Hand-over after the visit to the display-glass plant

They need a clean-room handling robot of the cylindrical kind (it travels on a floor track, turns, lifts and reaches) with two arms, so that a finished sheet comes out and a fresh one goes in at one stop. We would build 120 a year.

- **Glass:** 1,950 x 2,250 x 0.7 mm, 7.7 kg, short side leading. Cassettes leave three lanes under the sheet, 100 mm wide, in the middle and 730 mm to each side, with 70 mm free height.
- **Load:** 60 kg on each hand, at the sheet's middle, for later carriers.
- **Reach:** sheet's middle 3,200 mm from the track's centre line. Either hand serves slots from 1,600 to 3,000 mm above the floor. Tools stand along both sides and off both ends.
- **Travel:** 2,700 mm.
- **Speeds:** travel 2,000 mm/s, lift 850 mm/s, turning 105 degrees/s, hand 3,400 mm/s at its fastest.
- **Placing:** repeatable to 0.3 mm either way.
- **Room:** track zone 5,600 x 2,900 mm, ceiling 5,000 mm. When it turns with a sheet drawn in, nothing may pass a radius of 2,300 mm. The floor takes 4,500 kg in all, and anchors are allowed.
- **Air:** it falls from the ceiling. Wear dust must not reach the glass, and no loose cable may show.
- **Safety:** a power cut must drop neither arms nor glass.
- **Supplies:** the control cabinet stands apart. Its leads end in three size 24B plugs; plant vacuum of -70 kPa comes by an 8 mm tube.

They will pay a price that leaves us about 100,000 euros of making cost, track included, cabinet not.

We are a machine builder with our own machining and sheet shop and a jobbing foundry nearby. Our longest milling table takes 2.5 m in one setting, and we can't lay up composites.

# The design

**What the glass and the room ask**

The worst case has both arms fully out with 60 kg on each hand. The other hard case is turning: a 2,250 mm sheet has to draw back inside a 2,300 mm radius.

**Getting the sheet past the column**

1. **One column, beside the glass.** A column 380 mm deep on the turning axis keeps the whole sheet in front of it. The sheet's corner then sweeps √(2,440² + 975²) = 2,628 mm, which is too much. I set the column 1,535 mm to the side, so the sheet draws back over the axis and its corner sweeps 1,780 mm. The lift carriage is now the widest point, at 2,065 mm. A second column would be stiffer, but it doubles rails, screw and seals against the cost aim.

2. **Arms that face each other.** Two brackets form a C, with one arm standing up and one hanging, so the hands are only 110 mm apart in height. Arms stacked the same way up would put them about 600 mm apart. Of the 1,750 mm lift only 1,150 mm would then serve both hands, and the brief needs 1,400.

**A straight reach from one motor**

3. **Two links of 850 mm, belted 1 : -2 : 1.** The hand runs straight without turning, 1,700 x sin 72° = 1,617 mm each way. A motor at every joint would add four servo axes; the cost aim rules that out.
   - The 2 kW motor drives through 32:72 teeth and a hollow cycloidal reducer. After losses it gives 605 N m rated and 1,805 peak at the shoulder.
   - Hand and load, 100 kg at 3 m/s², need 100 x 3 x 1.7 = 510 N m. The links' own inertia comes out of the peak.
   - The load alone tilts the wrist with 60 x 9.81 x 1.612 = 949 N m, the elbow with 1,433 and the shoulder with 1,900. The reducers' bearings are rated for 1,400, 2,850 and 4,900. Hand and links add about 0.1, 0.6 and 1.4 kN m by estimate.

4. **Links and brackets are hollow A356 sand castings.** At 240 of each a year, patterns cost less than milling boxes from solid. Castings get 1.2° of draft and 3 mm of machining stock.

5. **Three carbon-fibre fingers a hand, bought.** They are 80 mm wide and taper from 42 to 14 mm. I estimate 15 mm of tip sag under the rated load. Aluminium of the same section has a quarter of the stiffness and would sag 60 mm, which the 70 mm slot can't take.

**Lifting above clean glass**

6. **Ball screw, 50 x 32 mm, in a one-stage column that ends 4,400 mm above the floor.** The ceiling allows that height, so nothing needs to telescope.
   - At 850 mm/s the screw turns at 1,594 rpm. A 20 mm lead would need 2,550 rpm, above the screw's whip speed of about 2,000.
   - The lifted mass is about 725 kg with both loads, or 7.1 kN. The 7.5 kW motor gives 8.3 kN rated and 20.6 peak.
   - A belt joins motor and screw, so a second brake sits on the screw's foot. It needs 7.1 x 32 / 2π = 36 N m and has 80.

7. **The column is an 8 mm S235 shell, folded and welded with webs.** Rail seats and pads are milled after welding, in two settings. Polyurethane bands close the slits, and two fans draw air down past the motor and out through HEPA filters.

**Turning an offset mass**

8. **Hollow size 500 cycloidal reducer with its own main bearings.** The harness rises through a 110 mm bore. About 1,000 kg at 1.535 m makes 2,360 kg m². Reaching 105 degrees/s in a second takes 4.3 kN m; the 4.4 kW motor gives 3.7 rated and 9.3 peak through 169:1.

9. **Drum and beam are one ductile iron casting.** This saves a bolted joint at the root. The outer hand hole is a 110 mm circle, so the narrow end stays a box against twisting.

10. **The end stop is a 50 mm S355 pin that bends.** After an overrun the swing frame is lifted off, and the pin is knocked out and renewed. At full speed it has to take about ½ x 2,360 x 1.83² = 4,000 J; whether pin and seat can is still to be worked out.

**A track that stays light**

11. **Ladder, not a plate.** Seven 20 mm cross plates weigh 290 kg. One plate over the same area weighs 1,710 kg and would bring the robot to 5,000 kg or more. The rail beams are in two lengths of 2,415 mm for our milling table. The rack bed is one piece of 3,510 mm and takes two settings there.

12. **Rack and pinion, module 3.** A 50 mm screw of 50 mm lead would need 2,400 rpm, and over the 3 m that the travel asks for it whips at about 900.
    - Moving 2.54 t with both loads at 1.5 m/s² takes 3.8 kN; the drive gives 3.9 rated and 9.8 peak.
    - The offset column lifts the far side of the carriage, so it runs on profiled rails that hold both ways, and the feet are anchored.
    - Two dampers at each end take 7,000 J. A full-speed overrun with both loads brings ½ x 2,540 x 2² = 5,080 J.

**Cables and hoses**

13. Almost everything runs inside: drag chain under one cover, swing bore, beam, column, a second chain to the lift carriage, then still tubes through the arms' hollow joints. Three like boards on one trunk serve encoders, switches and valves. The vacuum valves latch.
   - On the carriage the leads of the travel motor and the travel switch would show for up to half a metre, so a 2 mm stainless hood covers both. It ends 398 mm above the floor, under the turning beam.
   - Between pedestal and track cover the harness still shows for 460 - 390 = 70 mm in the run plate's slot. A 2 mm sheet lid screwed over the slot must hide it; the cover's skirt runs 9 mm above the plate and so clears it.
   - A power cut can stop the plant's pump, so a 1 l tank with a check valve sits ahead of the valves in the lift carriage. If the brakes hold the motors' rated torque, travel stops last, in 2 / 1.5 = 1.3 s. Over 2 s, a fall from -70 to -50 kPa allows both hands together a leak of 1 x 20 / 101 / 2 = 0.1 l/s of free air.
   - At -50 kPa a hand's twelve cups, 30 mm across inside, press with 12 x 35 = 420 N. At a friction of 0.3 they keep a 7.7 kg sheet from sliding up to 0.3 x (420 + 76) / 7.7 = 19 m/s², but a 60 kg carrier only up to 5.

**Making**

- Sand cast, then machined: pedestal, swing frame, lift carriage, brackets, links, motor covers.
- Laser cut, and folded where needed: covers, hoods, ribs, skins, lids, shims.
- Sawn and drilled or milled: cross plates, beams, housings, slide bars, finger roots.
- Turned: arm pulleys, swing tube, stop pin. Gears are hobbed and case-hardened.
- Bought: motors, reducers, rails, rack, ball screw, belts, dampers, fingers, cups, vacuum tank.

**Assembly and service**

1. Level and anchor the ladder. Set rails and rack bed parallel, then ream and dowel them. The guide blocks go on before the end members close the track.
2. Fit run plate, gearbox and pinion; set the backlash with the jack screw. Lay the leads of the travel motor and the travel switch, and set the hood over them.
3. Add pedestal, stop pin, reducer, swing frame, gears and motor.
4. Bolt the column to the beam; fit rails, slide bars, bands, screw and motor.
5. Lay the cables in the lift's chain, close the column and mount the lift carriage.
6. Build each arm on its bracket on a bench, then bolt both on. Dowel the brackets and shim the strut.
7. Draw in the rest of the harness, close the covers, zero the encoders and test brakes and stops.

Four rear hatches reach the harness, ball nut, belt and lift motor.

**Check against the brief**

The model below still lacks the lid over the run plate's slot and the stronger track covers that I call for here. Both must be in it before release.

| Target | Verdict |
|---|---|
| 60 kg a hand | To be tested. The arm reducers' bearings cover it, with hand and links estimated; swing bearings, column and lift guides aren't worked out, and must be before release |
| Reach 3,200 mm | Met, 3,579 |
| Slots 1,600 to 3,000 mm, either hand | Met, 1,491 to 3,131 |
| Both sides and both ends | Met, 320 degrees |
| Lanes of 100 mm | Met, fingers 80 wide at 730 pitch |
| 70 mm free height | 47 at the sheet's near edge; tip sag to be tested |
| Travel 2,700 mm | Met, 2,986 |
| Speeds | Ratios fit, hand 3,860 mm/s. Travel and swing motors turn at about 2,900 rpm, twice their rated speed, and the lift motor 7 % above its own, so torque there is to be tested |
| 0.3 mm | To be tested. At 3,579 mm it is only 0.3 arc minutes at the swing axis, so the lost motion of reducers, belts and rack must be summed first |
| Radius 2,300 mm | Met, 2,065 |
| Track zone | Met, 5,009 x 2,606 over sockets and screw heads |
| Ceiling | Met, 4,403 |
| 4,500 kg | To be weighed: 3,610 to 3,860 by estimate, without loads. With both loads that leaves at least 520 for the stronger covers, whose own weight has still to be worked out |
| Clean air | To be tested |
| No loose cable | Missed for 70 mm: between pedestal and track cover the harness shows in the run plate's slot, and a lid must hide it. On the carriage a hood hides the leads of the travel motor and the travel switch. The motor's heat under it has to be tested |
| Power cut | Met for the arms: brakes on every axis. For the glass the valves latch, and by the sum in 13 the tank outlasts the stop; the cups' leak and braking with 60 kg carriers are to be tested |
| Plugs and vacuum tube | Met, three size 24B sockets and a union for 8 mm tube |
| Cost | Not costed; one column, one motor an arm and sand castings serve it. Parts and hours have yet to be priced against the 100,000 euros |

Trade-offs I accept:
- The rack's outer lengths hold by screw friction alone, so the bed's top must stay bare and dry.
- Levelling the hands means grinding shims by hand.
- The lift screw runs at 80 % of its whip speed.
One I don't accept: the track covers take a leaning hand, not a person. Someone will step on them, so their sheet, their ribs and the ribs' feet must be worked out to bear a person, which adds to the 3,860 kg.

design.py (build123d, millimetres) builds the pieces and their assembly, and ends with product, the parts list, where each made piece names the folder of its shop programs. Its other words: bodies: what moves as one, the first standing still; joins: how the copies of a body hold; joints: a tree, each at 0 in the pose drawn; stops: copies that meet at the end of a range; couples: gears, screws, belts and cables; cables: drawn only; order: each copy with the way it comes from, and how far; show: about six seconds of the product at work; stands: false if it is held, hung or bolted down; mounted: what a wall, door or bench holds; yearly: how many are made in a year; spec: the ratings, loads, sizes and flows of such a product; drives: what moves each axis; tools: tool points with their payload; tolerances: datums, sizes and fits that matter, by piece. Part 1 of 5:

FILE: design.py
"""X runs along the track, the forks point to -y, and the swing axis stands at the origin."""

import contextlib
import functools
import math
from collections import defaultdict, namedtuple

from build123d import *


# Fasteners and fits; screws in turning parts are set with thread locker, those that open into a grease room with thread sealant
PITCH = {3: 0.5, 4: 0.7, 5: 0.8, 6: 1, 8: 1.25, 10: 1.5, 12: 1.75, 16: 2, 18: 1, 20: 2.5}
CLEAR = {3: 3.4, 4: 4.5, 5: 5.5, 6: 6.6, 8: 9, 10: 11, 12: 13.5, 16: 17.5, 20: 22}
HEAD = {3: 5.5, 4: 7, 5: 8.5, 6: 10, 8: 13, 10: 16, 12: 18, 16: 24}
SINK = {6: 11, 8: 15, 10: 18, 12: 20, 16: 26}
BUTTON = {4: (7.6, 2.2), 5: (9.5, 2.75), 6: (10.5, 3.3), 8: (14, 4.4), 10: (17.5, 5.5)}
NUT = {4: (7, 3.2), 6: (10, 5.2)}
WASHER = {6: (6.4, 12, 1.6), 12: (13, 24, 2.5)}
KEY = {19: (6, 12.3), 22: (6, 13.8), 32: (10, 19.3), 35: (10, 20.8), 40: (12, 23.3), 42: (12, 24.3)}  # DIN 6885: width, hub's keyway from the axis
DOWEL, DOWEL_LENGTH, DOWEL_DEPTH = 14, 36, 19
PIN, PIN_LENGTH, PIN_DEPTH = 8, 24, 13
FIT, SLIP, PRESS = 0.05, 0.02, 0.045  # a spigot and a keyed shaft are this much under their H7 bores, a pressed pin this much over
STOCK, DRAFT = 3, 1.2  # machining stock and draft of the sand castings

UP, DOWN = Rot(0, 0, 0), Rot(180, 0, 0)
EAST, WEST, NORTH, SOUTH = Rot(0, 90, 0), Rot(0, -90, 0), Rot(-90, 0, 0), Rot(90, 0, 0)
FACING_EAST, FACING_WEST = Rot(0, 90, 90), Rot(0, -90, -90)  # for plates that stand upright: their y points up
ADD, CUT, KEEP = Mode.ADD, Mode.SUBTRACT, Mode.INTERSECT


def ring(d, count, start=0, centre=(0, 0)):
    turns = [math.radians(start + 360 * k / count) for k in range(count)]
    return [(centre[0] + d / 2 * math.cos(a), centre[1] + d / 2 * math.sin(a)) for a in turns]


def polar(radius, angle):
    return ring(2 * radius, 1, angle)[0]


def grid(xs, ys):
    return [(x, y) for x in xs for y in ys]


def both(*sizes, about=0):
    return [about + way * size for size in sizes for way in (-1, 1)]


def row(count, pitch, about=0):
    return [about + (k - (count - 1) / 2) * pitch for k in range(count)]


def at(points, z, way=UP):
    return [Pos(x, y, z) * way for x, y in points]


def within(frames, places):
    return [frame * place for frame in frames for place in places]


# Track
TRACK_LENGTH, TRACK_WIDTH, CHANNEL = 5000, 2600, 920
COVER_TOP, COVER_SKIRT, COVER_FOOT, COVER_T, COVER_R = 430, 175, 8, 1.5, 8
COVER_WIDTH = (TRACK_WIDTH - CHANNEL) / 2
COVER_Y = (TRACK_WIDTH + CHANNEL) / 4
COVER_SCREW_Z = {"outer": (90, 370), "inner": (240, 370)}
TIE_X = row(7, 805)  # the ladder's cross plates
TIE_WIDTH, TIE_LENGTH, TIE_BOTTOM, TIE_TOP, TIE_HOLE_X = 120, 2200, 12, 32, 30
FOOT_AT, FOOT_PLATE, ANCHOR_Y = grid(both(262.5, 997.5), [0]), (90, 260, 12), 105  # in each beam, straight under the rail and between two floor anchors
RIB_X, RIB_T, RIB_FLANGE, RIB_BACK, RIB_FOOT_Y = TIE_X[::2], 5, 42, 28, (1020, 1080)
RAIL_Y, RAIL_Z, RAIL_LENGTH = 535, 77, 4410
RAIL_PITCH, RAIL_WIDTH, RAIL_HEIGHT, RAIL_WEB, BLOCK_HEIGHT = 105, 45, 38, 21, 60  # ISO 12090 size 45
BLOCK_HOLES = grid(both(40), both(50))
BEAM_LENGTH, BEAM_WIDTH, BEAM_HEIGHT, BEAM_GRIP, BEAM_HOLE_Y = TIE_X[-1], 130, 50, 32, 45  # in two lengths
BEAM_HOLES = grid([x - BEAM_LENGTH / 2 for tie in TIE_X[3:] for x in both(TIE_HOLE_X, about=tie) if 0 < x < BEAM_LENGTH], both(BEAM_HOLE_Y))
BEAM_DOWELS = grid(both(BEAM_LENGTH / 2 - TIE_X[4]), [BEAM_HOLE_Y])  # rails and rack bed are set parallel, then their dowel holes are reamed together
DAMPER_Y, DAMPER_Z, DAMPER_LENGTH, DAMPER_STROKE, DAMPER_HOLES = RAIL_Y - 17.5, 151, 246, 75, grid(both(30), both(30))  # two at each end, under the covers
HOLDER_X, HOLDER_WIDTH, HOLDER_HEIGHT, HOLDER_BOLT_X, HOLDER_BOLT_Y = (2284, 2414), 80, 120, 2320, both(25)
END_X, END_WIDTH, END_HEIGHT, END_LENGTH = 2450, 60, 100, 1200
END_HOLES = grid([TIE_X[-1] + TIE_HOLE_X - END_X], both(*both(BEAM_HOLE_Y, about=RAIL_Y)))
BUFFER_BLOCK, BUFFER_D, BUFFER_LENGTH, BUFFER_Z = (44, 70, 56), 50, 90, 160
PAN_Y, PAN_SCREW_Y, PAN_T = (-295, 465), (-260, 430), 1.5
PAN_HOLES = grid(both(BEAM_LENGTH / 2 - TIE_HOLE_X, TIE_X[4] / 2 - TIE_HOLE_X), PAN_SCREW_Y)
TROUGH_X, TROUGH_Y, TROUGH_WIDTH, TROUGH_R = (-1800, 2200), 800, 192, 6
PANEL_X, PANEL_Z, PANEL_T, PANEL_HOLE_Y = 2480, 122, 4, (730, 870)  # the controller's cables plug in here
SOCKET_Y, SOCKET_CUT, SOCKET_HOLES, INLET_Y = row(3, 55, about=770), (36, 112), grid(both(16), both(65)), 880  # size 24B bulkhead housings
EARTH_Z = PANEL_Z + 39

# Travel: module 3 rack and pinion, 9:1 bevel planetary gearbox
RACK_MODULE, PINION_TEETH, GEARBOX_RATIO = 3, 40, 9
RACK_X, RACK_LINE, RACK_SIDE, RACK_HOLE_Y = (-1000, 2230), -300, 29, -315
RACK_HOLES = grid(row(25, 125, about=sum(RACK_X) / 2), [RACK_HOLE_Y])  # class 12.9 screws at 43 N m hold the rack by friction, on the bed's bare, dry top
RACK_PIN = (sum(RACK_X) / 2 + 60, RACK_HOLE_Y)  # the one fixed point, in the middle length; the outer lengths are set to it with a tooth gauge
BED_X, BED_Y, BED_HOLE_Y = (-1100, 2410), (-355, -305), -340
BED_HOLES = grid([x - TIE_HOLE_X for x in TIE_X[2:]], [BED_HOLE_Y])
BED_DOWELS = grid([x + TIE_HOLE_X for x in TIE_X[2:-1]], [BED_HOLE_Y])
PINION_AT = (560, RACK_LINE + RACK_MODULE * PINION_TEETH / 2)
PINION_Z, PINION_FACE, PINION_HUB = 78, 30, 22
GEARBOX_HALF, GEARBOX_PILOT, GEARBOX_SHAFT, GEARBOX_AXIS, GEARBOX_FACE, GEARBOX_HOLES = 72, 130, 40, 135, 170, ring(165, 4, 45)
GEARBOX_PLAY, JACK_Y, JACK_HEIGHT = 1, (-160, -135), 22  # a jack screw shifts the gearbox toward the rack to set the backlash, and takes the teeth's thrust
JACK_HOLES = grid(both(22, about=PINION_AT[0]), [sum(JACK_Y) / 2])
TRAVEL_SWITCH, DOG_SIZE = (450, BED_HOLE_Y), (90, 16, 37)

# Travel carriage
DECK = RAIL_Z + BLOCK_HEIGHT + 28  # the machined seats on the run plate
PLATE_BOTTOM, PLATE_TOP = DECK - 29, DECK + 1
PLATE_X, PLATE_WING, PLATE_HALF, PLATE_NOSE, PLATE_SLOT = (-830, 720), (-600, 490), 600, 400, 120
BLOCK_AT = grid(both(400), both(RAIL_Y))
TRAVEL_STOP, OVERRUN = HOLDER_X[0] - DAMPER_LENGTH, 3  # a switch trips this far past the range
TRAVEL_RANGE = [-TRAVEL_STOP - PLATE_WING[0], TRAVEL_STOP - PLATE_WING[1]]  # from damper to damper; the buffers take the last 5 of their stroke
HOOD_X, HOOD_TOP, HOOD_T = (PLATE_X[0], -398), 265, 2
HOOD_SCREWS = [Pos(x, way * PLATE_NOSE, DECK - 14) * side for x in (-780, -650) for way, side in ((1, NORTH), (-1, SOUTH))]
TRAVEL_HOOD_X, TRAVEL_HOOD_TOP = (430, 742), 398  # over the travel motor and its leads, and under the turning beam
TRAVEL_HOOD_SCREWS = [Pos(x, way * PLATE_NOSE, DECK - 14) * side for x in (560, 690) for way, side in ((1, NORTH), (-1, SOUTH))]
CHAIN_ARM_HOLES, CHAIN_ARM_T, CHAIN_TOP = grid(both(85), (540, 580)), 4, 343
BOARD_SIZE, BOARD_T, BOARD_R, BOARD_HOLES, BOARD_LIFT = (120, 80), 1.6, 3, grid(both(55), both(35)), 8
ENCODER_PORTS, SAFETY_PORTS, PORTS, DSUB_BACK, DSUB_SPAN = both(20), row(3, 40), row(5, 19), 9.12, 47.1  # IEC 60807 shell size 3
BASE_BOARD = Pos(-620, 290, PLATE_TOP)
TIE_BAR_T, TIE_BAR_HOLES, BASE_TIE_BAR = 4, grid(both(75), [0]), Pos(0, 495, PLATE_TOP)  # grips the harness

# Swing: hollow cycloidal reducer of size 500
PEDESTAL_SIDE, PEDESTAL_FLANGE, PEDESTAL_TOP = 780, DECK + 30, 290
PEDESTAL_HOLES = grid(both(365), both(110, 300)) + grid(both(110, 300), both(365))
PEDESTAL_DOWELS = [(365, 205), (-365, -205)]
CARRIER_D, CARRIER_Z, CARRIER_TOP, CARRIER_HOLES = 440, 285, 495, ring(330, 12, 15)
CASE_D, CASE_FLANGE, CASE_Z, CASE_T, CASE_HOLES = 520, 570, 395, 55, ring(545, 24, 7.5)
CYCLOID_RATIO, GEAR_MODULE, GEAR_TEETH, SWING_TEETH = 37.34, 2.5, 113, 25
GEAR_Z, GEAR_FACE, GEAR_BORE, GEAR_HOLES = 515, 30, 140, ring(168, 6)
SWING_MOTOR_ANGLE = 105
SWING_MOTOR_AT = polar(GEAR_MODULE * (GEAR_TEETH + SWING_TEETH) / 2, SWING_MOTOR_ANGLE)
TUBE_D, TUBE_BORE, TUBE_COLLAR, SEAL_D, SEAL_T = 120, 110, (64, CARRIER_Z + 6), 150, 12
SWING_RANGE, DRUM_BOTTOM = [-135, 185], 360
# At an overrun the block under the drum meets the pin's sleeve 1.5 degrees past the range, and bends the pin, which is then renewed
STOP_RADIUS, STOP_D, STOP_Z, STOP_SLEEVE, KNOCK_OUT = 320, 50, (DECK - 24, 352), (74, 54), 30
STOP_AT, STOP_X, STOP_HALF, STOP_HEIGHT, DOG_LENGTH = (-STOP_RADIUS, 0), (280, 340), 65, 50, 90
STOP_HOLES, STOP_DOWELS = (grid([sum(STOP_X) / 2], both(y)) for y in (48, 22))
STOP_PLACE = Pos(0, 0, DRUM_BOTTOM) * Rot(0, 0, -sum(SWING_RANGE) / 2) * DOWN
SWING_SWITCHES = [polar(STOP_RADIUS, a) for a in both(18.2, about=180)]  # a dog under the block trips them just past the range

# Swing frame: drum and beam
DRUM_D, DRUM_TOP, FRAME_WALL = 710, 620, 14
BEAM_BOTTOM, BEAM_TOP, BEAM_Y = 540, 795, 87
FLANGE_X, FLANGE_Z, FLANGE_HALF = (1140, 1180), (510, 935), 112
BEAM_PLAN = [(170, -150), (FLANGE_X[0] + 10, BEAM_Y - 104), (FLANGE_X[0] + 10, BEAM_Y + 104), (170, 340)]
BEAM_WINDOWS, BEAM_WINDOW, BEAM_LID_HOLES = [(600, BEAM_Y), (980, BEAM_Y)], (200, 170), grid(both(112), both(60))
BEAM_HAND_HOLE = 110  # the outer window is round and small, so that the beam's narrow end stays a box against twisting
RIM_FILLET, RIM_CORNERS = 50, (-21, 60)  # the drum's rim blends into the beam at these angles
LID_SEAT, LID_TOP, LID_D, LID_PILOT, LID_PLAY, LID_HOLES = 555, 580, 636, 590, 0.35, ring(612, 12, 15)
NIPPLE_AT, BREATHER_AT, DRAIN_AT = polar(250, 185), polar(250, 232), polar(310, 200)  # the reducer's grease goes in by the lid and out under the drum
SPACER_LENGTH, TOP_COVER_T = 37, 3
TOP_COVER_HOLES = [polar(285, a) for a in (35, 160, 210, 270, 325)]
MOTOR_HOOD, MOTOR_HOOD_TOP, MOTOR_CAP, MOTOR_CAP_TOP = 280, 785, 184, 835
SWING_BOARD = Pos(40, -190, LID_TOP)
SWING_TIE_BAR = Pos(*BEAM_WINDOWS[0], BEAM_BOTTOM + FRAME_WALL) * Rot(0, 0, 90)  # the harness twists over the 1500 from the run plate's tie bar to this

# Column
COLUMN_X, COLUMN_Y, COLUMN_Z = (1210, 1860), (-175, 205), (510, 4400)
COLUMN_MID, SKIN_T, SKIN_R, LAP_Y = sum(COLUMN_X) / 2, 2, 6, 20
SHELL_T, SHELL_R, SHELL_Z = 8, 12, (COLUMN_Z[0] + 3, COLUMN_Z[1] - 3)
SHELL_HALF = (COLUMN_X[1] - COLUMN_X[0]) / 2 - SKIN_T
INSIDE_HALF, INSIDE_Y = SHELL_HALF - SHELL_T, COLUMN_Y[1] - SHELL_T
FACE_Y = -12  # the rail plate's front; its back is y = 0
WEB_Z, WEB_T = (SHELL_Z[0], 1000, 1700, 2550, 3220), 6
FLOOR_HOLES = grid(both(280), (40, 150))
PAD_Z, PAD_WIDTH, PAD_END = (612, 867), 184, 67.5
LOWER_BOLTS, UPPER_BOLTS = (grid(row(3, 65, about=BEAM_Y), both(35, about=z)) for z in PAD_Z)  # the lower ones go in from the column
FOOT_DOWELS, KEY_HOLE = grid([BEAM_Y + 32], PAD_Z), 22  # their key comes through plugged holes in the far wall
DUCT_AT, DUCT_D = grid(both(35, about=BEAM_Y), [735]), 50  # cable way from the beam into the column
SKIN_SCREW_Y, SKIN_SCREW_Z = 10, row(7, 555, about=2680)
LUG_WIDTH, LUG_T, LUG_HOLES = 60, 8, grid([-40], (40, 160))  # x from the column's side wall
HATCH_Z, HATCH, HATCH_HOLES = (760, 2350, 3360, 3680), (360, 220), grid(row(3, 170), both(122))  # in the back, to reach harness, ball nut, belt and motor
VENT_AT, VENT = grid(row(13, 18), [105]), (130, 8)  # the fans draw air in through the cap and down past the lift motor
FAN_AT, FAN_HOLES = grid(both(150), [-92]), grid(both(52.5), both(52.5))  # 120 mm fans, which blow out through HEPA filters
COUPLING_AT, COUPLING_HOLES = grid([1400], (700, 790)), grid(both(36), [0])  # the arms' motor cables part here

# Lift
HAND_Z = 1600  # midway between the two hands
LIFT_RANGE = [-200, 1550]  # from buffer to buffer
SLIT_X, SLIT_WIDTH, SLIT_Z = (1425, 1755), 28, (935, 3615)
LIFT_RAIL_Z, LIFT_RAIL_LENGTH, SEAT_T, SEAT_BAR, SEAT_WIDTH = 2295, 2730, 16, 20, 60
SLIDE_Y = FACE_Y - SEAT_T - BLOCK_HEIGHT
SLIDE_SIZE, SLIDE_CHANNEL, NECK = (130, 900, 83), (64, 72), (24, 750, 97)
LIFT_BLOCK_Z, NECK_HOLES, NECK_DOWELS = both(340), both(120, 240, 360), both(300)
CABLE_SLOT, CABLE_ROW, CABLE_Y = (96, 16), row(6, 14), SLIDE_Y - 50  # the slots pass the cables' plugs
SLIDE_HOLES = [(y, z + x) for z in LIFT_BLOCK_Z for x, y in BLOCK_HOLES]
BAND_WIDTH, BAND_T, ROLLER_D, ROLLER_Z = 50, 1, 50, (850, 3830)  # each band runs 1 behind the skin and laps its slit by 11; it is cut 1 % short for its tension
ROLLER_Y = SLIDE_Y - SLIDE_SIZE[2] + ROLLER_D / 2
CLAMP_AT, CLAMP_HOLES, CLAMP_T, BAND_END = both(397), grid([0], both(11)), 6, 540
SKIN_RIB, SKIN_RIB_X, SKIN_RIB_Z = (20, 18), both(85), (600, 4300)  # stiffen the skin between the slits
SCREW_AT, SCREW_D, LEAD = (sum(SLIT_X) / 2, -92), 50, 32
NUT_D, NUT_HOLES, YOKE_HEIGHT = 80, ring(104, 6), 100
EAR_Y, EAR_HOLES = (-168, -130), grid(both(116), both(25))
LIFT_BUFFER_D, LIFT_BUFFER, LIFT_BUFFER_AT = 35, 75, grid(both(76), both(32))
HEAD_Z = HAND_Z + LIFT_RANGE[1] + YOKE_HEIGHT / 2 + LIFT_BUFFER  # underside of the fixed bearing's housing
TAIL_Z = HAND_Z + LIFT_RANGE[0] - YOKE_HEIGHT / 2 - LIFT_BUFFER  # top of the support bearing's housing
HOUSING_HALF, HOUSING_Y, HOUSING_HEIGHT = 94, (COLUMN_Y[0] + SKIN_T + SKIN_RIB[1] - SCREW_AT[1], FACE_Y - SEAT_T - SCREW_AT[1]), 110
HOUSING_Z = (HEAD_Z + HOUSING_HEIGHT / 2, TAIL_Z - HOUSING_HEIGHT / 2)
HOUSING_BOLTS, HOUSING_DOWELS = grid(both(64), both(24)), grid(both(64), [0])
RETAINER_HOLES, BRAKE_HOLES, TAIL_SEAT = ring(106, 4, 45), ring(112, 4, 45), 18
BRAKE_D, BRAKE_T, BRAKE_SHAFT = 150, 60, 19  # a second brake, on the screw's foot, holds the arms without the belt
LIFT_BELT_Z, LIFT_TEETH, SHELF_Z, SHELF_T = HEAD_Z + 180, 52, HEAD_Z + 228, 16
LIFT_MOTOR_AT, SLED_SIZE, SLED_HOLES = (SCREW_AT[0], 100), (280, 184, 20), grid(both(118), both(50))
DRAW_PLACE = Pos(LIFT_MOTOR_AT[0], COLUMN_Y[1], SHELF_Z + SHELF_T + SLED_SIZE[2] / 2) * NORTH  # a screw through the back wall tensions the belt
BELT_SWITCH = Pos(SCREW_AT[0] + 93, 45, LIFT_BELT_Z) * WEST  # it sees the belt's back
SWITCH_OUT, SWITCH_BACK, YOKE_GAP = 20, 45, 2  # the yoke is aluminium, which the lift's overrun switches see at 0.4 of their range only
LIFT_SWITCHES = grid([SCREW_AT[0] + 40], [HAND_Z + end + math.copysign(YOKE_HEIGHT / 2 + OVERRUN, end) for end in LIFT_RANGE])
LOOP_HOLE = (1290, 2380)  # where the arms' cables leave the box for their chain
LOOP_Z, LOOP_Y, LOOP_R, LOOP_END, LOOP_BAND, LOOP_HALF = 1170, (-23, -160), 68, HAND_Z - 180, 14, 42  # the chain hangs low enough for the buffers' stroke
LOOP_BRACKET_T, LOOP_BRACKET_WIDTH, LOOP_BRACKET_LEG, LOOP_BRACKET_Z = 5, 44, 41, LOOP_END - 30  # carries the chain's moving end on the slide bar
LOOP_FEET = 4  # the end link's feet hold the cables this far off the bracket's edges; they aren't drawn

# Lift carriage: x from the face that bears the brackets, y upward, z from its back toward the forks
BOX_X, BOX_Y, BOX_SIZE, BOX_FLOOR = 1365, SLIDE_Y - NECK[2], (635, 900, 327), 20
BOX_COVER_HOLES = grid((15, 320, 627), both(442)) + grid((15, 627), both(150))
GAUGE_AT, GAUGE_HOLES = (470, -140), grid(both(66), [0])
BOX_BOARD, VALVE_AT, VALVE_HOLES = Pos(240, 200, BOX_FLOOR), grid((200, 325), [-170]), grid(both(40), [0])
TANK_AT, TANK_HOLES, TANK_AXIS, TANK_OUT, TANK_PORTS = (560, 0), grid(both(20), both(147)), 43, 50, (-7, -30)  # ports: from the plant, to the valves
BOX_COUPLINGS = grid([480], both(300))  # each arm's motor cable parts here

# Brackets: from the shoulder's axis on the face that the arm stands on; z is toward the hands
SHOULDER_Y, BRACKET_FACE = -350, 430
NOSE_D, BRACKET_HALF, BRACKET_BACK, BRACKET_PARTING, BRACKET_WALL = 324, 130, -180, -90, 10
KNEE_X, THROAT_X, BRACKET_FOOT = 690, 1000, 290
ROOT_T, ROOT_HALF = 30, 168
ROOT_HOLES, ROOT_DOWELS, ROOT_DUCT = grid(both(146), (11, 106, 201)), grid(both(80), [200]), (0, 110)
STRUT_X, STRUT_PLATE, STRUT_HOLES = 1180, (350, 246, 20), grid(row(3, 125), both(103))
BRACKET_WINDOWS = [(450, 0), (850, 0)]

# Arms: heights are counted from the bracket's face
LINK, FOLD, SWEEP = 850, 70, 72  # each link's length; the shoulder's angle from its middle, as drawn and at most
INNER_Z, INNER_BOSS, INNER_PARTING, OUTER_Z, OUTER_BOSS, OUTER_PARTING = (32, 172), 10, 100, (182, 290), 300, 236
SHOULDER_D, ELBOW_D, WRIST_D, LINK_WALL = 300, 260, 236, 8
TAIL_HALF, MOTOR_X, MOTOR_FLOOR, MOTOR_PLATE_T, MOTOR_COVER_TOP = 112, -247, 130, 10, 325
MOTOR_PLATE_HOLES, MOTOR_COVER_HOLES = grid(both(58), both(78)), grid(both(97), both(99))
Lid = namedtuple("Lid", "d opening circle count")
BIG_LID, JOINT_LID, HAND_LID, LID_T = Lid(254, 224, 240, 6), Lid(218, 192, 206, 6), Lid(150, 124, 138, 4), 3
INNER_WINDOWS, OUTER_WINDOW = [(290, 0), (590, 0)], (260, 0)
# At an overrun one of two pads under the inner link meets a lug on the bracket; a lug on the link backs each pad
ARM_PAD, ARM_PAD_RADIUS, ARM_PAD_ANGLE, ARM_PAD_SCREW, ARM_PAD_GRIP, ARM_OVERRUN = (60, 36, 28), 164, 45, 50, 8, 3
ARM_LUG = (40, 32)  # behind its face, and across
ZERO_D, ZERO_DEPTH = 6, 5  # a gauge joins the two zero holes at each joint when the arm is at the middle of its stroke

# Hollow-shaft cycloidal reducers with their own main bearings: z = 0 where the flange bears, the hub toward +z; moment: the tilt that they are rated for, N m
Unit = namedtuple("Unit", "moment flange flange_t circle back back_t hub hub_top hub_circle screw count shaft bore ends pulley_screw kg")
SHOULDER = Unit(4900, 284, 32, 258, 230, 30, 214, 76, 190, 10, 12, 100, 80, (-25, 108), 5, 30)
ELBOW = Unit(2850, 221, 25, 200, 176, 20, 168, 64, 145, 8, 12, 76, 60, (-27, 129), 4, 15.5)
WRIST = Unit(1400, 175, 20, 158, 140, 14, 132, 39, 108, 6, 12, 60, 46, (-24, 37), 4, 7.7)
ARM_RATIO = 59  # of each, with its case held; its hub turns against its shaft
SHOULDER_SEAT, ELBOW_SEAT, WRIST_SEAT, SHIM_T, HUB_GRIP = -46, 215, OUTER_Z[1], 1, 15
PIN_SLOT_LENGTH, PIN_SLOT_DEPTH = 10, 12  # a seat centres each hub; its pin only clocks it, and so lies in a radial slot
SHOULDER_FLOOR = SHOULDER_SEAT + SHOULDER.hub_top + SHIM_T
ELBOW_FLOOR = ELBOW_SEAT - ELBOW.hub_top - SHIM_T
WRIST_FLOOR = WRIST_SEAT + WRIST.hub_top + SHIM_T

# HTD 8M belts, 20 wide in the arms
BELT_PITCH, BELT_BACK, BELT_WIDTH, PULLEY_FACE, PULLEY_FLANGE, PULLEY_PILOT = 8, 2.6, 20, 24, 3, 3
GROOVE_R, GROOVE_DEPTH, GROOVE_EDGE, FLANGE_RISE, FLANGE_T = 2.65, 3.6, 1, 4, 2  # ISO 13050 H8M
MOTOR_TEETH, ELBOW_TEETH, LARGE_TEETH, IDLER_TEETH = 32, 36, 72, 28  # the large pulleys are at shoulder and wrist
INNER_BELT_Z, OUTER_BELT_Z = 74, 254
MOTOR_BELT_Z = INNER_BELT_Z + PULLEY_FACE + PULLEY_FLANGE
INNER_IDLER, OUTER_IDLER = (INNER_WINDOWS[1][0], 47.5), (OUTER_WINDOW[0], 47.5)  # inside their belts
IDLER_FACE, IDLER_SLOT, SLOT_COVER = (16, 46), 33, (58, 3)  # the slot takes up 1 under to 1.5 over each belt's length

# Hands
BAR_LENGTH, BAR_Y, BAR_HEIGHT, BAR_WALL, BAR_GAP, BAR_END_T, BAR_PILOT = 1660, (-165, 95), 70, 6, 40, 3, 80
CAP_D, CAP_TOP = 210, BRACKET_FACE - BAR_GAP / 2 - BAR_HEIGHT
FINGER_X, FINGER_START, FINGER_LENGTH, FINGER_WIDTH, FINGER_DEPTH, FINGER_T, FINGER_R = row(3, 730), -67, 2630, 80, (42, 14), 2.8, 4
FINGER_HOLES, FINGER_PINS = grid((48, 78), both(24)), grid((12, 63), [22])
ROOT_BLOCK, TANG, GLUE_GAP = (100, 74, BAR_HEIGHT - 2 * BAR_WALL - SHIM_T), 140, 0.2
WRIST_BLOCK, WRIST_BLOCK_HOLES = (both(95), (-65, 85)), grid(both(85), (-45, 22, 65))  # ties the crossbar's two walls together over the wrist
GLASS_X = 1545  # the sheet's middle, along the finger
CUP_X, PIN_X, SENSOR_X, CUP_HEIGHT = row(4, 630, about=GLASS_X), row(3, 630, about=GLASS_X), 520, 7
ELBOW_AT = (-LINK * math.cos(math.radians(FOLD)), SHOULDER_Y + LINK * math.sin(math.radians(FOLD)))
WRIST_AT = (0, 2 * ELBOW_AT[1] - SHOULDER_Y)

# AC servo motors: z = 0 on the flange's face, the shaft toward -z
Servo = namedtuple("Servo", "kw side pilot circle screw flange_t stator brake encoder shaft reach rated peak kg")
MAIN_MOTOR = Servo(4.4, 180, 114.3, 200, 12, 18, 150, 195, 232, 35, 79, 28.4, 71, 23.5)
LIFT_MOTOR = Servo(7.5, 180, 114.3, 200, 12, 18, 250, 295, 332, 42, 113, 48, 119, 35)
ARM_MOTOR = Servo(2, 130, 110, 145, 8, 12, 115, 150, 178, 22, 55, 6.4, 19.1, 9.5)


# Features

def block(xs, ys, zs, mode=ADD):
    with Locations((sum(xs) / 2, sum(ys) / 2, sum(zs) / 2)):
        Box(abs(xs[1] - xs[0]), abs(ys[1] - ys[0]), abs(zs[1] - zs[0]), mode=mode)


def disc(d, z0, z1, centres=((0, 0),), mode=ADD):
    with Locations(*at(centres, (z0 + z1) / 2)):
        Cylinder(d / 2, abs(z1 - z0), mode=mode)


def cone(d, z0, z1, centres=((0, 0),), mode=ADD, draft=2):
    """A boss or core print: d across at z0, narrowing toward z1."""
    with Locations(*at(centres, z0, UP if z1 > z0 else DOWN)):
        Cone(d / 2, d / 2 - abs(z1 - z0) * math.tan(math.radians(draft)), abs(z1 - z0), align=(Align.CENTER, Align.CENTER, Align.MIN), mode=mode)


def peg(places, d, length, mode=ADD):
    """A cylinder from each place along its -z."""
    with Locations(*places):
        Cylinder(d / 2, length, align=(Align.CENTER, Align.CENTER, Align.MAX), mode=mode)


def hole(places, d, depth):
    peg(places, d, depth, CUT)


def tapped(places, d, depth):
    """A blind thread, drilled three pitches deeper."""
    hole(places, d, depth)
    hole(places, round(d - PITCH[d], 2), depth + 3 * PITCH[d])


def seat(place, d, depth):
    """An H7 bore with a lead-in of 1 x 45 degrees."""
    hole([place], d, depth)
    with Locations(place):
        Cone(d / 2, d / 2 + 1, 1, align=(Align.CENTER, Align.CENTER, Align.MAX), mode=CUT)


def keyway(shaft, z0, z1):
    block((0, KEY[shaft][1]), both(KEY[shaft][0] / 2), (z0, z1), CUT)


def key(shaft, z0, z1):
    block((0, KEY[shaft][1] - 0.3), both(KEY[shaft][0] / 2 - 0.01), (z0, z1))


def outline(points, radius=0, plane=Plane.XY):
    """A polygon with rounded corners."""
    area = sum(a[0] * b[1] - a[1] * b[0] for a, b in zip(points, points[1:] + points[:1]))
    with BuildSketch(plane) as sketch:
        Polygon(*(points if area > 0 else points[::-1]), align=None)
        if radius:
            fillet(sketch.vertices(), radius)
    return sketch.sketch


def oblong(xs, ys, radius=0, z=0):
    return outline([(xs[0], ys[0]), (xs[1], ys[0]), (xs[1], ys[1]), (xs[0], ys[1])], radius, Plane.XY.offset(z))


def slab(xs, ys, zs, radius=0, mode=ADD, draft=0):
    """A box with round upright edges, from zs[0] to zs[1], narrowing by the draft."""
    drawn(oblong(xs, ys, radius), zs[0], zs[1], draft, mode)


def drawn(sketch, z0, z1, draft=0, mode=ADD):
    """Extrudes a sketch of the XY plane from z0 to z1, narrowing by the draft."""
    face = sketch.face().moved(Pos(0, 0, z0))
    face = face if face.normal_at().Z * (z1 - z0) > 0 else -face
    extrude(face, amount=abs(z1 - z0), taper=draft, mode=mode)


def slot(places, length, width, depth):
    """Oblong holes along each place's x."""
    for place in places:
        with BuildSketch(Plane(place), mode=Mode.PRIVATE) as sketch:
            SlotOverall(length, width)
        extrude(sketch.sketch, amount=-depth, mode=CUT)


def turned(profile, edge=0, mode=ADD):
    """Revolves (radius, z) corners about z; edge chamfers the outside corners."""
    with BuildSketch(Plane.XZ, mode=Mode.PRIVATE) as sketch:
        add(outline(profile))
        if edge:
            face = sketch.face()
            around = lambda v: sum(face.is_inside((v.X + x, v.Y + y, 0)) for x, y in ring(0.1, 4, 45))
            chamfer([v for v in sketch.vertices() if v.X > 0 and around(v) == 1], edge)
    revolve(sketch.sketch, Axis.Z, mode=mode)


def flange(a, b, height, t, r, way=1):
    """Folds a flange up (way -1: down) from the edge a to b of a sheet that lies on the edge's left, from z = 0 to t."""
    a, b = Vector(a), Vector(b)
    along = (b - a).normalized()
    out = along.cross(Vector(0, 0, 1))
    plane = Plane(a + Vector(0, 0, t * (way < 0)), x_dir=out, z_dir=out.cross(Vector(0, 0, way)))
    with BuildSketch(plane, mode=Mode.PRIVATE) as section:
        with Locations((0, r + t)):
            Circle(r + t)
            Circle(r, mode=CUT)
        Rectangle(r + t, r + t, align=Align.MIN, mode=KEEP)
        with Locations((r, r + t)):
            Rectangle(t, height - r - t, align=Align.MIN)
    extrude(section.sketch, amount=(b - a).length, dir=along)


def edges_at(part, z):
    return [edge for edge in part.edges() if abs(edge.bounding_box().min.Z - z) < 0.01 and edge.bounding_box().size.Z < 0.01]


def spur_teeth(module, teeth, backlash):
    """Involute teeth of 20 degrees, the first on +x."""
    pitch = module * teeth / 2
    base, root, tip = pitch * math.cos(math.radians(20)), pitch - 1.25 * module, pitch + module
    involute = lambda r: math.tan(math.acos(base / r)) - math.acos(base / r)
    half = lambda r: math.degrees((math.pi * module / 2 - backlash) / (2 * pitch) + involute(pitch) - involute(max(r, base)))
    low = max(base, root + 0.3 * module)
    foot = half(low) + math.degrees(0.2 * module / root)
    with BuildLine() as tooth:
        for way in (-1, 1):
            Line(polar(root, way * foot), polar(low, way * half(low)))
            ThreePointArc(*(polar(r, way * half(r)) for r in (low, pitch, tip)))
        ThreePointArc(*(polar(tip, way * half(tip)) for way in (-1, 0, 1)))
        Line(polar(root, foot), polar(root, 360 / teeth - foot))
    return Face(Wire([edge.rotate(Axis.Z, 360 * k / teeth) for k in range(teeth) for edge in tooth.edges()]))


def tip_radius(teeth):
    """Over the teeth of an HTD 8M pulley (ISO 13050), 0.686 under the pitch line."""
    return round(teeth * BELT_PITCH / (2 * math.pi) - 0.686, 2)


def loop(wheels):
    """The face that a belt encloses, round wheels (x, y, radius) anticlockwise."""
    normals = []
    for (x0, y0, r0), (x1, y1, r1) in zip(wheels, wheels[1:] + wheels[:1]):
        normals.append(math.atan2(y1 - y0, x1 - x0) - math.acos((r0 - r1) / math.hypot(x1 - x0, y1 - y0)))
    on = lambda wheel, a: (wheel[0] + wheel[2] * math.cos(a), wheel[1] + wheel[2] * math.sin(a))
    with BuildSketch() as sketch:
        with BuildLine():
            for k, wheel in enumerate(wheels):
                wrap = (normals[k] - normals[k - 1]) % math.tau
                ThreePointArc(*(on(wheel, normals[k - 1] + wrap * share) for share in (0, 0.5, 1)))
                Line(on(wheel, normals[k]), on(wheels[(k + 1) % len(wheels)], normals[k]))
        make_face()
    return sketch.sketch


# Track

def make_cross_plate():
    t = TIE_TOP - TIE_BOTTOM
    with BuildPart() as part:
        block(both(TIE_WIDTH / 2), both(TIE_LENGTH / 2), (0, t))
        hole(at(grid(both(TIE_HOLE_X), both(*both(BEAM_HOLE_Y, about=RAIL_Y))), t), 12, t)
        hole(at(grid([0], both(RAIL_Y + BEAM_HOLE_Y)) + [(TIE_HOLE_X, BED_HOLE_Y)], t), DOWEL, t)
        hole(at(grid([0], both(*RIB_FOOT_Y) + list(PANEL_HOLE_Y)), t), 8, t)
        hole(at([(-TIE_HOLE_X, BED_HOLE_Y)], t), 10, t)
        hole(at(grid(both(TIE_HOLE_X), PAN_SCREW_Y) + [(0, TROUGH_Y)], t), 5, t)
    return part.part


def make_track_beam():
    seat_z = RAIL_Z - TIE_TOP
    with BuildPart() as part:
        block(both(BEAM_LENGTH / 2), both(BEAM_WIDTH / 2), (0, BEAM_HEIGHT))
        block(both(BEAM_LENGTH), (-BEAM_WIDTH, RAIL_WIDTH / 2), (seat_z, BEAM_HEIGHT), CUT)  # the rail bears on this shoulder
        tapped(at(grid(row(23, RAIL_PITCH), [0]), seat_z), 12, 23)
        hole(at(BEAM_HOLES, BEAM_HEIGHT), CLEAR[12], BEAM_HEIGHT)
        hole(at(BEAM_HOLES, BEAM_HEIGHT), SINK[12], BEAM_HEIGHT - BEAM_GRIP)
        hole(at(BEAM_DOWELS, BEAM_HEIGHT), DOWEL, BEAM_HEIGHT)
        tapped(at(FOOT_AT, 0, DOWN), 20, 26)
        holder_x, holder_y = both(HOLDER_BOLT_X - BEAM_LENGTH / 2), DAMPER_Y - RAIL_Y
        tapped(at(grid(holder_x, [holder_y + y for y in HOLDER_BOLT_Y]), seat_z), 12, 23)
        hole(at(grid(holder_x, [holder_y]), seat_z), DOWEL, DOWEL_DEPTH)
    return part.part


DAMPER_PLACE = Pos(HOLDER_X[0], 0, DAMPER_Z - RAIL_Z) * WEST


def make_damper_holder():
    with BuildPart() as part:
        block(HOLDER_X, both(HOLDER_WIDTH / 2), (0, HOLDER_HEIGHT))
        hole(at(grid([HOLDER_BOLT_X], HOLDER_BOLT_Y), HOLDER_HEIGHT), CLEAR[12], HOLDER_HEIGHT)
        hole([Pos(HOLDER_BOLT_X, 0, 0) * DOWN], DOWEL, DOWEL_DEPTH)
        tapped(within([DAMPER_PLACE], at(DAMPER_HOLES, 0)), 8, 14)
    return part.part


def make_end_member():
    with BuildPart() as part:
        block(both(END_WIDTH / 2), both(END_LENGTH / 2), (0, END_HEIGHT))
        hole(at(END_HOLES, END_HEIGHT), CLEAR[12], END_HEIGHT)
    return part.part


def make_buffer_block():
    with BuildPart() as part:
        block(both(BUFFER_BLOCK[0] / 2), both(BUFFER_BLOCK[1] / 2), (0, BUFFER_BLOCK[2]))
        hole([Pos(-BUFFER_BLOCK[0] / 2, 0, BUFFER_Z - TIE_TOP - END_HEIGHT) * WEST], 10, BUFFER_BLOCK[0])
    return part.part


def make_rack_bed():
    height = RAIL_Z - TIE_TOP
    with BuildPart() as part:
        block(BED_X, BED_Y, (0, height))
        hole(at(BED_HOLES, height), CLEAR[10], height)
        tapped(at(RACK_HOLES, height), 8, 19)
        hole(at(BED_DOWELS, height), DOWEL, height)
        hole(at([RACK_PIN], height), PIN, PIN_DEPTH)
    return part.part


def make_travel_dog():
    """Longer than a damper's stroke, so that the overrun switch stays tripped."""
    long, wide, high = DOG_SIZE
    with BuildPart() as part:
        block(both(long / 2), both(wide / 2), (0, high))
    return part.part


def make_floor_pan():
    with BuildPart() as part:
        slab(both(BEAM_LENGTH / 2 - 0.5), PAN_Y, (0, PAN_T), 3)
        hole(at(PAN_HOLES, PAN_T), CLEAR[5], PAN_T)
    return part.part


def make_chain_trough():
    t, half = PAN_T, TROUGH_WIDTH / 2
    with BuildPart() as part:
        block(TROUGH_X, both(half), (0, t))
        flange((TROUGH_X[0], -half), (TROUGH_X[1], -half), 60, t, TROUGH_R)
        flange((TROUGH_X[1], half), (TROUGH_X[0], half), 60, t, TROUGH_R)
        hole(at(grid(TIE_X[1:-1], [0]), t), CLEAR[5], t)
    return part.part


def make_plug_panel():
    t, ys = PANEL_T, both(115, about=TROUGH_Y)
    with BuildPart() as part:
        block((TIE_X[-1] - 25, PANEL_X - 2 * t), ys, (0, t))
        flange((PANEL_X - 2 * t, ys[0]), (PANEL_X - 2 * t, ys[1]), 170, t, t)
        hole(at(grid([TIE_X[-1]], PANEL_HOLE_Y), t), CLEAR[8], t)
        z = PANEL_Z - TIE_TOP
        for y in SOCKET_Y:
            block(both(5, about=PANEL_X), both(SOCKET_CUT[0] / 2, about=y), both(SOCKET_CUT[1] / 2, about=z), CUT)
            hole([Pos(PANEL_X, y + u, z + v) * EAST for u, v in SOCKET_HOLES], 4, t)
        hole([Pos(PANEL_X, INLET_Y, z) * EAST], 18, t)
        hole([Pos(PANEL_X, INLET_Y, EARTH_Z - TIE_TOP) * EAST], 6, t)
    return part.part


def make_cover_rib():
    """Lies flat: x is the distance from the track's middle, y the height."""
    t, bend = RIB_T, 2 * RIB_T
    inner, outer = CHANNEL / 2 + COVER_T + bend, TRACK_WIDTH / 2 - COVER_T - bend
    foot, top = TIE_TOP + bend, COVER_TOP - COVER_T - bend
    with BuildPart() as part:
        extrude(outline([(995, foot), (outer, foot), (outer, top), (inner, top), (inner, 210), (inner + 40, 210), (inner + 70, CHAIN_TOP + 30), (940, CHAIN_TOP + 30), (995, CHAIN_TOP - 25)], 3), amount=t)
        slab((1070, 1220), (110, 340), (0, t), 30, CUT)
        flange((1000, foot), (1100, foot), RIB_FLANGE, t, t)
        flange((outer, 60), (outer, 400), RIB_FLANGE, t, t)
        flange((outer - 20, top), (inner + 20, top), RIB_FLANGE, t, t)
        flange((inner, 400), (inner, 220), RIB_FLANGE, t, t)
        hole([Pos(y, TIE_TOP, RIB_BACK) * SOUTH for y in RIB_FOOT_Y], CLEAR[8], t)
        hole([Pos(outer + bend, z, RIB_BACK) * EAST for z in COVER_SCREW_Z["outer"]], 5, t)
        hole([Pos(inner - bend, z, RIB_BACK) * WEST for z in COVER_SCREW_Z["inner"]], 5, t)
    return part.part


COVER_SCREWS = [Pos(x, way * COVER_WIDTH / 2, COVER_TOP - z) * side for x in RIB_X
                for way, side, wall in ((-1, SOUTH, "outer"), (1, NORTH, "inner")) for z in COVER_SCREW_Z[wall]]


def make_track_cover():
    """Lies on its top; the outer wall is on -y."""
    x, y = TRACK_LENGTH / 2, COVER_WIDTH / 2 - COVER_T - COVER_R
    with BuildPart() as part:
        block(both(x), both(y), (0, COVER_T))
        flange((-x, -y), (x, -y), COVER_TOP - COVER_FOOT, COVER_T, COVER_R)
        flange((x, y), (-x, y), COVER_TOP - COVER_SKIRT, COVER_T, COVER_R)
        hole(COVER_SCREWS, CLEAR[6], COVER_T)
    return part.part


def cover_end(notched):
    """Lies on its outer face; y is the height."""
    t, short = COVER_T, COVER_R - 2 * COVER_T
    x, top = COVER_WIDTH / 2 - 3 * t, COVER_TOP - 3 * t
    with BuildPart() as part:
        block(both(x), (COVER_FOOT, top), (0, t))
        flange((x, COVER_FOOT), (x, top - short), 17, t, t)
        flange((x - short, top), (short - x, top), 17, t, t)
        flange((-x, top - short), (-x, COVER_FOOT), 17, t, t)
        if notched:
            slab(both(118, about=COVER_Y - TROUGH_Y), (-20, 205), (0, t), 10, CUT)
    return part.part


def make_cover_end():
    return cover_end(False)


def make_plug_end():
    return cover_end(True)


# Travel carriage

RUN_PLATE_CLAMPS = grid((-790, -440, 680), both(150)) + grid([680], [330])


def block_seat(x, y):
    return sorted(math.copysign(size, x) for size in (abs(x) - 85, max(PLATE_WING) + 60)), sorted(math.copysign(size, y) for size in (RAIL_Y - 70, PLATE_HALF + 30))


def make_run_plate():
    t, (back, front) = PLATE_TOP - PLATE_BOTTOM, PLATE_WING
    side = [(PLATE_X[0], PLATE_NOSE), (back, PLATE_NOSE), (back, PLATE_HALF), (front, PLATE_HALF), (front, PLATE_NOSE), (PLATE_X[1], PLATE_NOSE)]
    with BuildPart() as part:
        drawn(outline(side + [(x, -y) for x, y in side[::-1]], 5), PLATE_BOTTOM, PLATE_TOP)
        disc(470, PLATE_BOTTOM, PLATE_TOP, mode=CUT)
        block(both(PLATE_SLOT / 2), (0, PLATE_HALF), (PLATE_BOTTOM, PLATE_TOP), CUT)  # the harness passes under the cover's skirt here
        slab((-750, -480), (-320, 210), (PLATE_BOTTOM, PLATE_TOP), 30, CUT)
        slab((470, 640), (-90, 280), (PLATE_BOTTOM, PLATE_TOP), 30, CUT)
        slab(both(PEDESTAL_SIDE / 2 + 4), both(PEDESTAL_SIDE / 2 + 4), (DECK, PLATE_TOP), 12, CUT)
        slab(both(GEARBOX_HALF + 4, about=PINION_AT[0]), both(GEARBOX_HALF + 4, about=PINION_AT[1]), (DECK, PLATE_TOP), 12, CUT)
        for x, y in BLOCK_AT:
            slab(*block_seat(x, y), (PLATE_BOTTOM, RAIL_Z + BLOCK_HEIGHT), 25, CUT)
        hole(at([PINION_AT], DECK), GEARBOX_PILOT + 2 * GEARBOX_PLAY, t)
        hole(within(at([PINION_AT], DECK), at(GEARBOX_HOLES, 0)), 10.5 + 2 * GEARBOX_PLAY, t)
        hole(at(JACK_HOLES, PLATE_TOP), 8, t)
        seat(Pos(*STOP_AT, DECK), STOP_D + 0.2, DECK - STOP_Z[0])
        hole(at([STOP_AT], DECK), KNOCK_OUT, t)
        hole(within(at(BLOCK_AT, PLATE_TOP), at(BLOCK_HOLES, 0)), CLEAR[12], t)
        hole(at(PEDESTAL_HOLES, DECK), 12, t)
        hole(at(PEDESTAL_DOWELS, DECK), DOWEL, DOWEL_DEPTH)
        hole(at(SWING_SWITCHES, DECK), 25, t)
        hole(at([TRAVEL_SWITCH], PLATE_TOP), 18, t)
        hole(at(RUN_PLATE_CLAMPS, PLATE_TOP), CLEAR[10], t)
        hole(at(CHAIN_ARM_HOLES, PLATE_TOP), 8, t)
        tapped(within([BASE_BOARD], at(BOARD_HOLES, 0)), 3, 9)
        tapped(HOOD_SCREWS + TRAVEL_HOOD_SCREWS + within([BASE_TIE_BAR], at(TIE_BAR_HOLES, 0)), 5, 12)
    return part.part


JACK_PLACE = Pos(PINION_AT[0], JACK_Y[1], JACK_HEIGHT / 2) * NORTH


def make_jack_block():
    with BuildPart() as part:
        block(both(32, about=PINION_AT[0]), JACK_Y, (0, JACK_HEIGHT))
        hole(at(JACK_HOLES, JACK_HEIGHT), CLEAR[8], JACK_HEIGHT)
        hole([JACK_PLACE], 10, JACK_Y[1] - JACK_Y[0])
    return part.part


def make_carriage_hood():
    """Lies on its top; the side walls lap the run plate."""
    t, bend = HOOD_T, 2 * HOOD_T
    xs, y = (HOOD_X[0] + bend, HOOD_X[1] - bend), PLATE_NOSE + t - bend
    with BuildPart() as part:
        block(xs, both(y), (0, t))
        flange((xs[0], -y), (xs[1], -y), HOOD_TOP - PLATE_BOTTOM - 2, t, t)
        flange((xs[1], y), (xs[0], y), HOOD_TOP - PLATE_BOTTOM - 2, t, t)
        flange((xs[1], 1 - y), (xs[1], y - 1), HOOD_TOP - PLATE_TOP - 1, t, t)
        flange((xs[0], y - 1), (xs[0], 1 - y), HOOD_TOP - PLATE_TOP - 1, t, t)
        block((PLATE_WING[0] - 6, 0), both(PLATE_HALF), (HOOD_TOP - PLATE_TOP - 1, HOOD_TOP), CUT)
        hole([Pos(0, 0, HOOD_TOP) * DOWN * place * Pos(0, 0, t) for place in HOOD_SCREWS], CLEAR[6], t)
    return part.part


def make_travel_hood():
    """Lies on its top; the side walls lap the run plate, and the end wall is notched for the travel buffer."""
    t, bend = HOOD_T, 2 * HOOD_T
    xs, y = (TRAVEL_HOOD_X[0] + bend, TRAVEL_HOOD_X[1] - bend), PLATE_NOSE + t - bend
    lap, stand = TRAVEL_HOOD_TOP - PLATE_BOTTOM - 2, TRAVEL_HOOD_TOP - PLATE_TOP - 1
    with BuildPart() as part:
        block(xs, both(y), (0, t))
        flange((xs[0], -y), (xs[1], -y), lap, t, t)
        flange((xs[1], y), (xs[0], y), lap, t, t)
        flange((xs[1], 1 - y), (xs[1], y - 1), lap, t, t)
        flange((xs[0], y - 1), (xs[0], 1 - y), stand, t, t)
        block((0, PLATE_WING[1] + 6), both(PLATE_HALF), (stand, TRAVEL_HOOD_TOP), CUT)
        block(both(5, about=TRAVEL_HOOD_X[1]), both(35), (TRAVEL_HOOD_TOP - BUFFER_Z - 35, TRAVEL_HOOD_TOP), CUT)
        hole([Pos(0, 0, TRAVEL_HOOD_TOP) * DOWN * place * Pos(0, 0, t) for place in TRAVEL_HOOD_SCREWS], CLEAR[6], t)
    return part.part


def make_chain_arm():
    """Reaches from the run plate to the drag chain's moving end."""
    t, x, ys = CHAIN_ARM_T, 100, (520, TROUGH_Y + 95)
    with BuildPart() as part:
        extrude(outline([(-x, ys[0]), (x, ys[0]), (x, ys[1]), (-x, ys[1])], 4), amount=t)
        flange((-x, ys[1] - 6), (-x, TROUGH_Y - 89), CHAIN_TOP - PLATE_TOP + 20, t, t)
        block(both(10, about=-x - t), both(62, about=TROUGH_Y), both(12, about=CHAIN_TOP - PLATE_TOP - 5), CUT)
        slab(both(PLATE_SLOT / 2), (ys[0] - 20, 730), (0, t), 10, CUT)
        hole(at(CHAIN_ARM_HOLES, t), CLEAR[8], t)
    return part.part

def pinion(module, teeth, face, shaft, hub_d, hub, set_screw):
    with BuildPart() as part:
        drawn(spur_teeth(module, teeth, 0.05 * module), 0, face)
        turned([(0, face - 1), (hub_d / 2, face - 1), (hub_d / 2, face + hub), (0, face + hub)], 0.5)
        seat(Pos(0, 0, face + hub), shaft, face + hub)
        keyway(shaft, 0, face + hub)
        hole([Pos(hub_d / 2, 0, face + hub - 9) * EAST], set_screw, hub_d / 2)
    return part.part


TRAVEL_HUB_D, SWING_HUB_D, SWING_FACE, SWING_HUB = 72, 55, 36, 26


def make_travel_pinion():
    return pinion(RACK_MODULE, PINION_TEETH, PINION_FACE, GEARBOX_SHAFT, TRAVEL_HUB_D, PINION_HUB, 8)


# Swing

PEDESTAL_CLAMPS = ring(400, 4, 45)  # hold it on the mill; they lie outside the face seal


@functools.cache
def pedestal_body():
    with BuildPart() as part:
        slab(both(PEDESTAL_SIDE / 2), both(PEDESTAL_SIDE / 2), (DECK - STOCK, PEDESTAL_FLANGE), 50, draft=2)
        turned([(0, PEDESTAL_FLANGE), (284, PEDESTAL_FLANGE), (242, PEDESTAL_TOP + STOCK), (0, PEDESTAL_TOP + STOCK)])
        fillet([e for e in edges_at(part, PEDESTAL_FLANGE) if e.is_closed], 10)
    return part.part


@functools.cache
def pedestal_core():
    with BuildPart() as part:
        turned([(0, DECK - 40), (273, DECK - 40), (276, DECK - STOCK), (238, CARRIER_Z - 40), (226, CARRIER_Z - 30), (0, CARRIER_Z - 30)])
        cone(TUBE_D - 2 * STOCK, CARRIER_Z - 30, PEDESTAL_TOP + 35)
    return part.part


def make_pedestal():
    with BuildPart() as part:
        add(pedestal_body())
        add(pedestal_core(), mode=CUT)
        block(both(PEDESTAL_SIDE), both(PEDESTAL_SIDE), (DECK, PEDESTAL_TOP), KEEP)
        seat(Pos(0, 0, PEDESTAL_TOP), CARRIER_D, PEDESTAL_TOP - CARRIER_Z)
        seat(Pos(0, 0, CARRIER_Z), TUBE_D, 40)
        hole(at(CARRIER_HOLES, CARRIER_Z), 16, 40)
        hole(at(PEDESTAL_CLAMPS, CARRIER_Z), CLEAR[10], 40)
        hole(at(PEDESTAL_CLAMPS, CARRIER_Z), SINK[10], 8)
        hole(at(PEDESTAL_HOLES, PEDESTAL_FLANGE), CLEAR[12], 40)
        hole(at(PEDESTAL_DOWELS, PEDESTAL_FLANGE), DOWEL, 40)
        seat(Pos(*STOP_AT, PEDESTAL_FLANGE), STOP_D, 40)
        hole(at(SWING_SWITCHES, PEDESTAL_FLANGE), 18, 40)
    return part.part


def make_stop_pin():
    """Tough and without a notch, so that it bends and doesn't break; its foot is pressed through the pedestal into the run plate."""
    r, (low, high) = (STOP_D + PRESS) / 2, STOP_Z
    with BuildPart() as part:
        turned([(0, low), (r, low), (r, high), (0, high)], 1)
    return part.part


def make_stop_block():
    """Hangs under the drum: z points down."""
    with BuildPart() as part:
        block(STOP_X, both(STOP_HALF), (0, STOP_HEIGHT))
        hole(at(STOP_HOLES, STOP_HEIGHT), CLEAR[16], STOP_HEIGHT)
        hole(at(STOP_DOWELS, STOP_HEIGHT), DOWEL, STOP_HEIGHT)
        tapped([Pos(STOP_RADIUS, 0, STOP_HEIGHT)], 10, 23)
    return part.part


TUBE_Z = (CARRIER_Z - 28, LID_TOP + 3)


def make_swing_tube():
    """Keeps the harness out of the reducer's grease; its foot is sealed in with retaining compound, the reducer holds its collar down, and the seal runs on its upper end."""
    r = TUBE_D / 2
    with BuildPart() as part:
        turned([(TUBE_BORE / 2, TUBE_Z[0]), (r - FIT, TUBE_Z[0]), (r - FIT, CARRIER_Z), (TUBE_COLLAR[0], CARRIER_Z), TUBE_COLLAR,
                (r, TUBE_COLLAR[1]), (r, TUBE_Z[1]), (TUBE_BORE / 2, TUBE_Z[1])], 1)
    return part.part


def make_centre_gear():
    with BuildPart() as part:
        drawn(spur_teeth(GEAR_MODULE, GEAR_TEETH, 0.05 * GEAR_MODULE), 0, GEAR_FACE)
        seat(DOWN, GEAR_BORE, GEAR_FACE)
        hole(at(GEAR_HOLES, GEAR_FACE), CLEAR[8], GEAR_FACE)
        hole(at(GEAR_HOLES, GEAR_FACE), SINK[8], 9)
    return part.part


def make_swing_pinion():
    return pinion(GEAR_MODULE, SWING_TEETH, SWING_FACE, MAIN_MOTOR.shaft, SWING_HUB_D, SWING_HUB, 6)


def haunch(rise):
    """All that lies under the slope from the drum up to the beam."""
    return outline([(100, 0), (1300, 0), (1300, BEAM_BOTTOM + rise), (500, BEAM_BOTTOM + rise), (100, BEAM_BOTTOM - 240 + rise)], 0, Plane.XZ)


FRAME_CLAMPS = [(x + u, y) for x, y in BEAM_WINDOWS for u in both(35)]


def rim_fillets():
    r, size = DRUM_D / 2, RIM_FILLET
    with BuildPart() as part:
        for angle, way in zip(RIM_CORNERS, (-1, 1)):
            with BuildSketch(Plane(Rot(0, 0, angle) * Pos(r - 30, 0, DRUM_TOP) * FACING_EAST)):
                add(oblong((-15 * way, size * way), (0, size)))
                with Locations((size * way, size)):
                    Circle(size, mode=CUT)
            extrude(amount=30)
        cone(DRUM_D - 4, DRUM_TOP, DRUM_TOP + size, mode=KEEP, draft=DRAFT)
    return part.part


@functools.cache
def swing_frame_body():
    r, plan, blends = DRUM_D / 2, outline(BEAM_PLAN, 8), rim_fillets()
    with BuildPart() as part:
        drawn(plan, BEAM_BOTTOM, BEAM_BOTTOM - 140, DRAFT)
        extrude(haunch(0), amount=r * 2, both=True, mode=CUT)
        drawn(plan, BEAM_BOTTOM, BEAM_TOP, DRAFT)
        fillet(edges_at(part, BEAM_TOP), 6)
        turned([(0, DRUM_BOTTOM), (r - 10, DRUM_BOTTOM), (r - 4, DRUM_BOTTOM + 6), (r, BEAM_BOTTOM), (r - 2, DRUM_TOP), (0, DRUM_TOP)])
        add(blends)
        for z in (FLANGE_Z[0], FLANGE_Z[1]):
            slab((FLANGE_X[0] - 10, FLANGE_X[1] + 11), both(FLANGE_HALF + 6, about=BEAM_Y), (BEAM_BOTTOM, z), 12, draft=DRAFT)
        turned([(0, LID_SEAT + STOCK), (LID_D / 2 + 1, LID_SEAT + STOCK), (LID_D / 2 + 2, LID_SEAT - 4), (r - 20, LID_SEAT - 4), (r - 14, BEAM_TOP + 1), (0, BEAM_TOP + 1)], mode=CUT)
    return part.part


@functools.cache
def swing_frame_core():
    r, wall = DRUM_D / 2, FRAME_WALL
    (x0, y0), (x1, y1), (_, y2), (_, y3) = BEAM_PLAN
    plan = outline([(x0 + 100, y0 + wall + 16), (FLANGE_X[0], y1 + wall + 2), (FLANGE_X[0], y2 - wall - 2), (x0 + 100, y3 - wall - 18)], 10)
    with BuildPart() as part:
        drawn(plan, BEAM_BOTTOM - 120, BEAM_TOP - wall)
        extrude(haunch(wall), amount=r * 2, both=True, mode=CUT)
        disc(DRUM_D + 2, 0, BEAM_TOP, mode=CUT)
        (x, y), prints = BEAM_WINDOWS[0], (BEAM_TOP - wall - 1, BEAM_TOP + 40)
        slab(both(BEAM_WINDOW[0] / 2, about=x), both(BEAM_WINDOW[1] / 2, about=y), prints, 60, draft=2)
        cone(BEAM_HAND_HOLE, *prints, BEAM_WINDOWS[1:])
        low, high, room = CASE_D / 2 - STOCK, LID_PILOT / 2 - STOCK, r - wall - 3
        turned([(0, DRUM_BOTTOM - 40), (low - 3, DRUM_BOTTOM - 40), (low, CASE_Z + STOCK), (CASE_FLANGE / 2 + 4, CASE_Z + STOCK), (CASE_FLANGE / 2 + 8, CASE_Z - 4),
                (room - 8, CASE_Z - 4), (room, CASE_Z + 4), (room, LID_SEAT - 33), (room - 8, LID_SEAT - 25), (high, LID_SEAT - 25), (high - 3, DRUM_TOP), (0, DRUM_TOP)])
        slab((200, r + 20), (0, 130), (LID_SEAT + 10, DRUM_TOP - 8), 10, draft=2)  # cable way from the drum into the beam
    return part.part
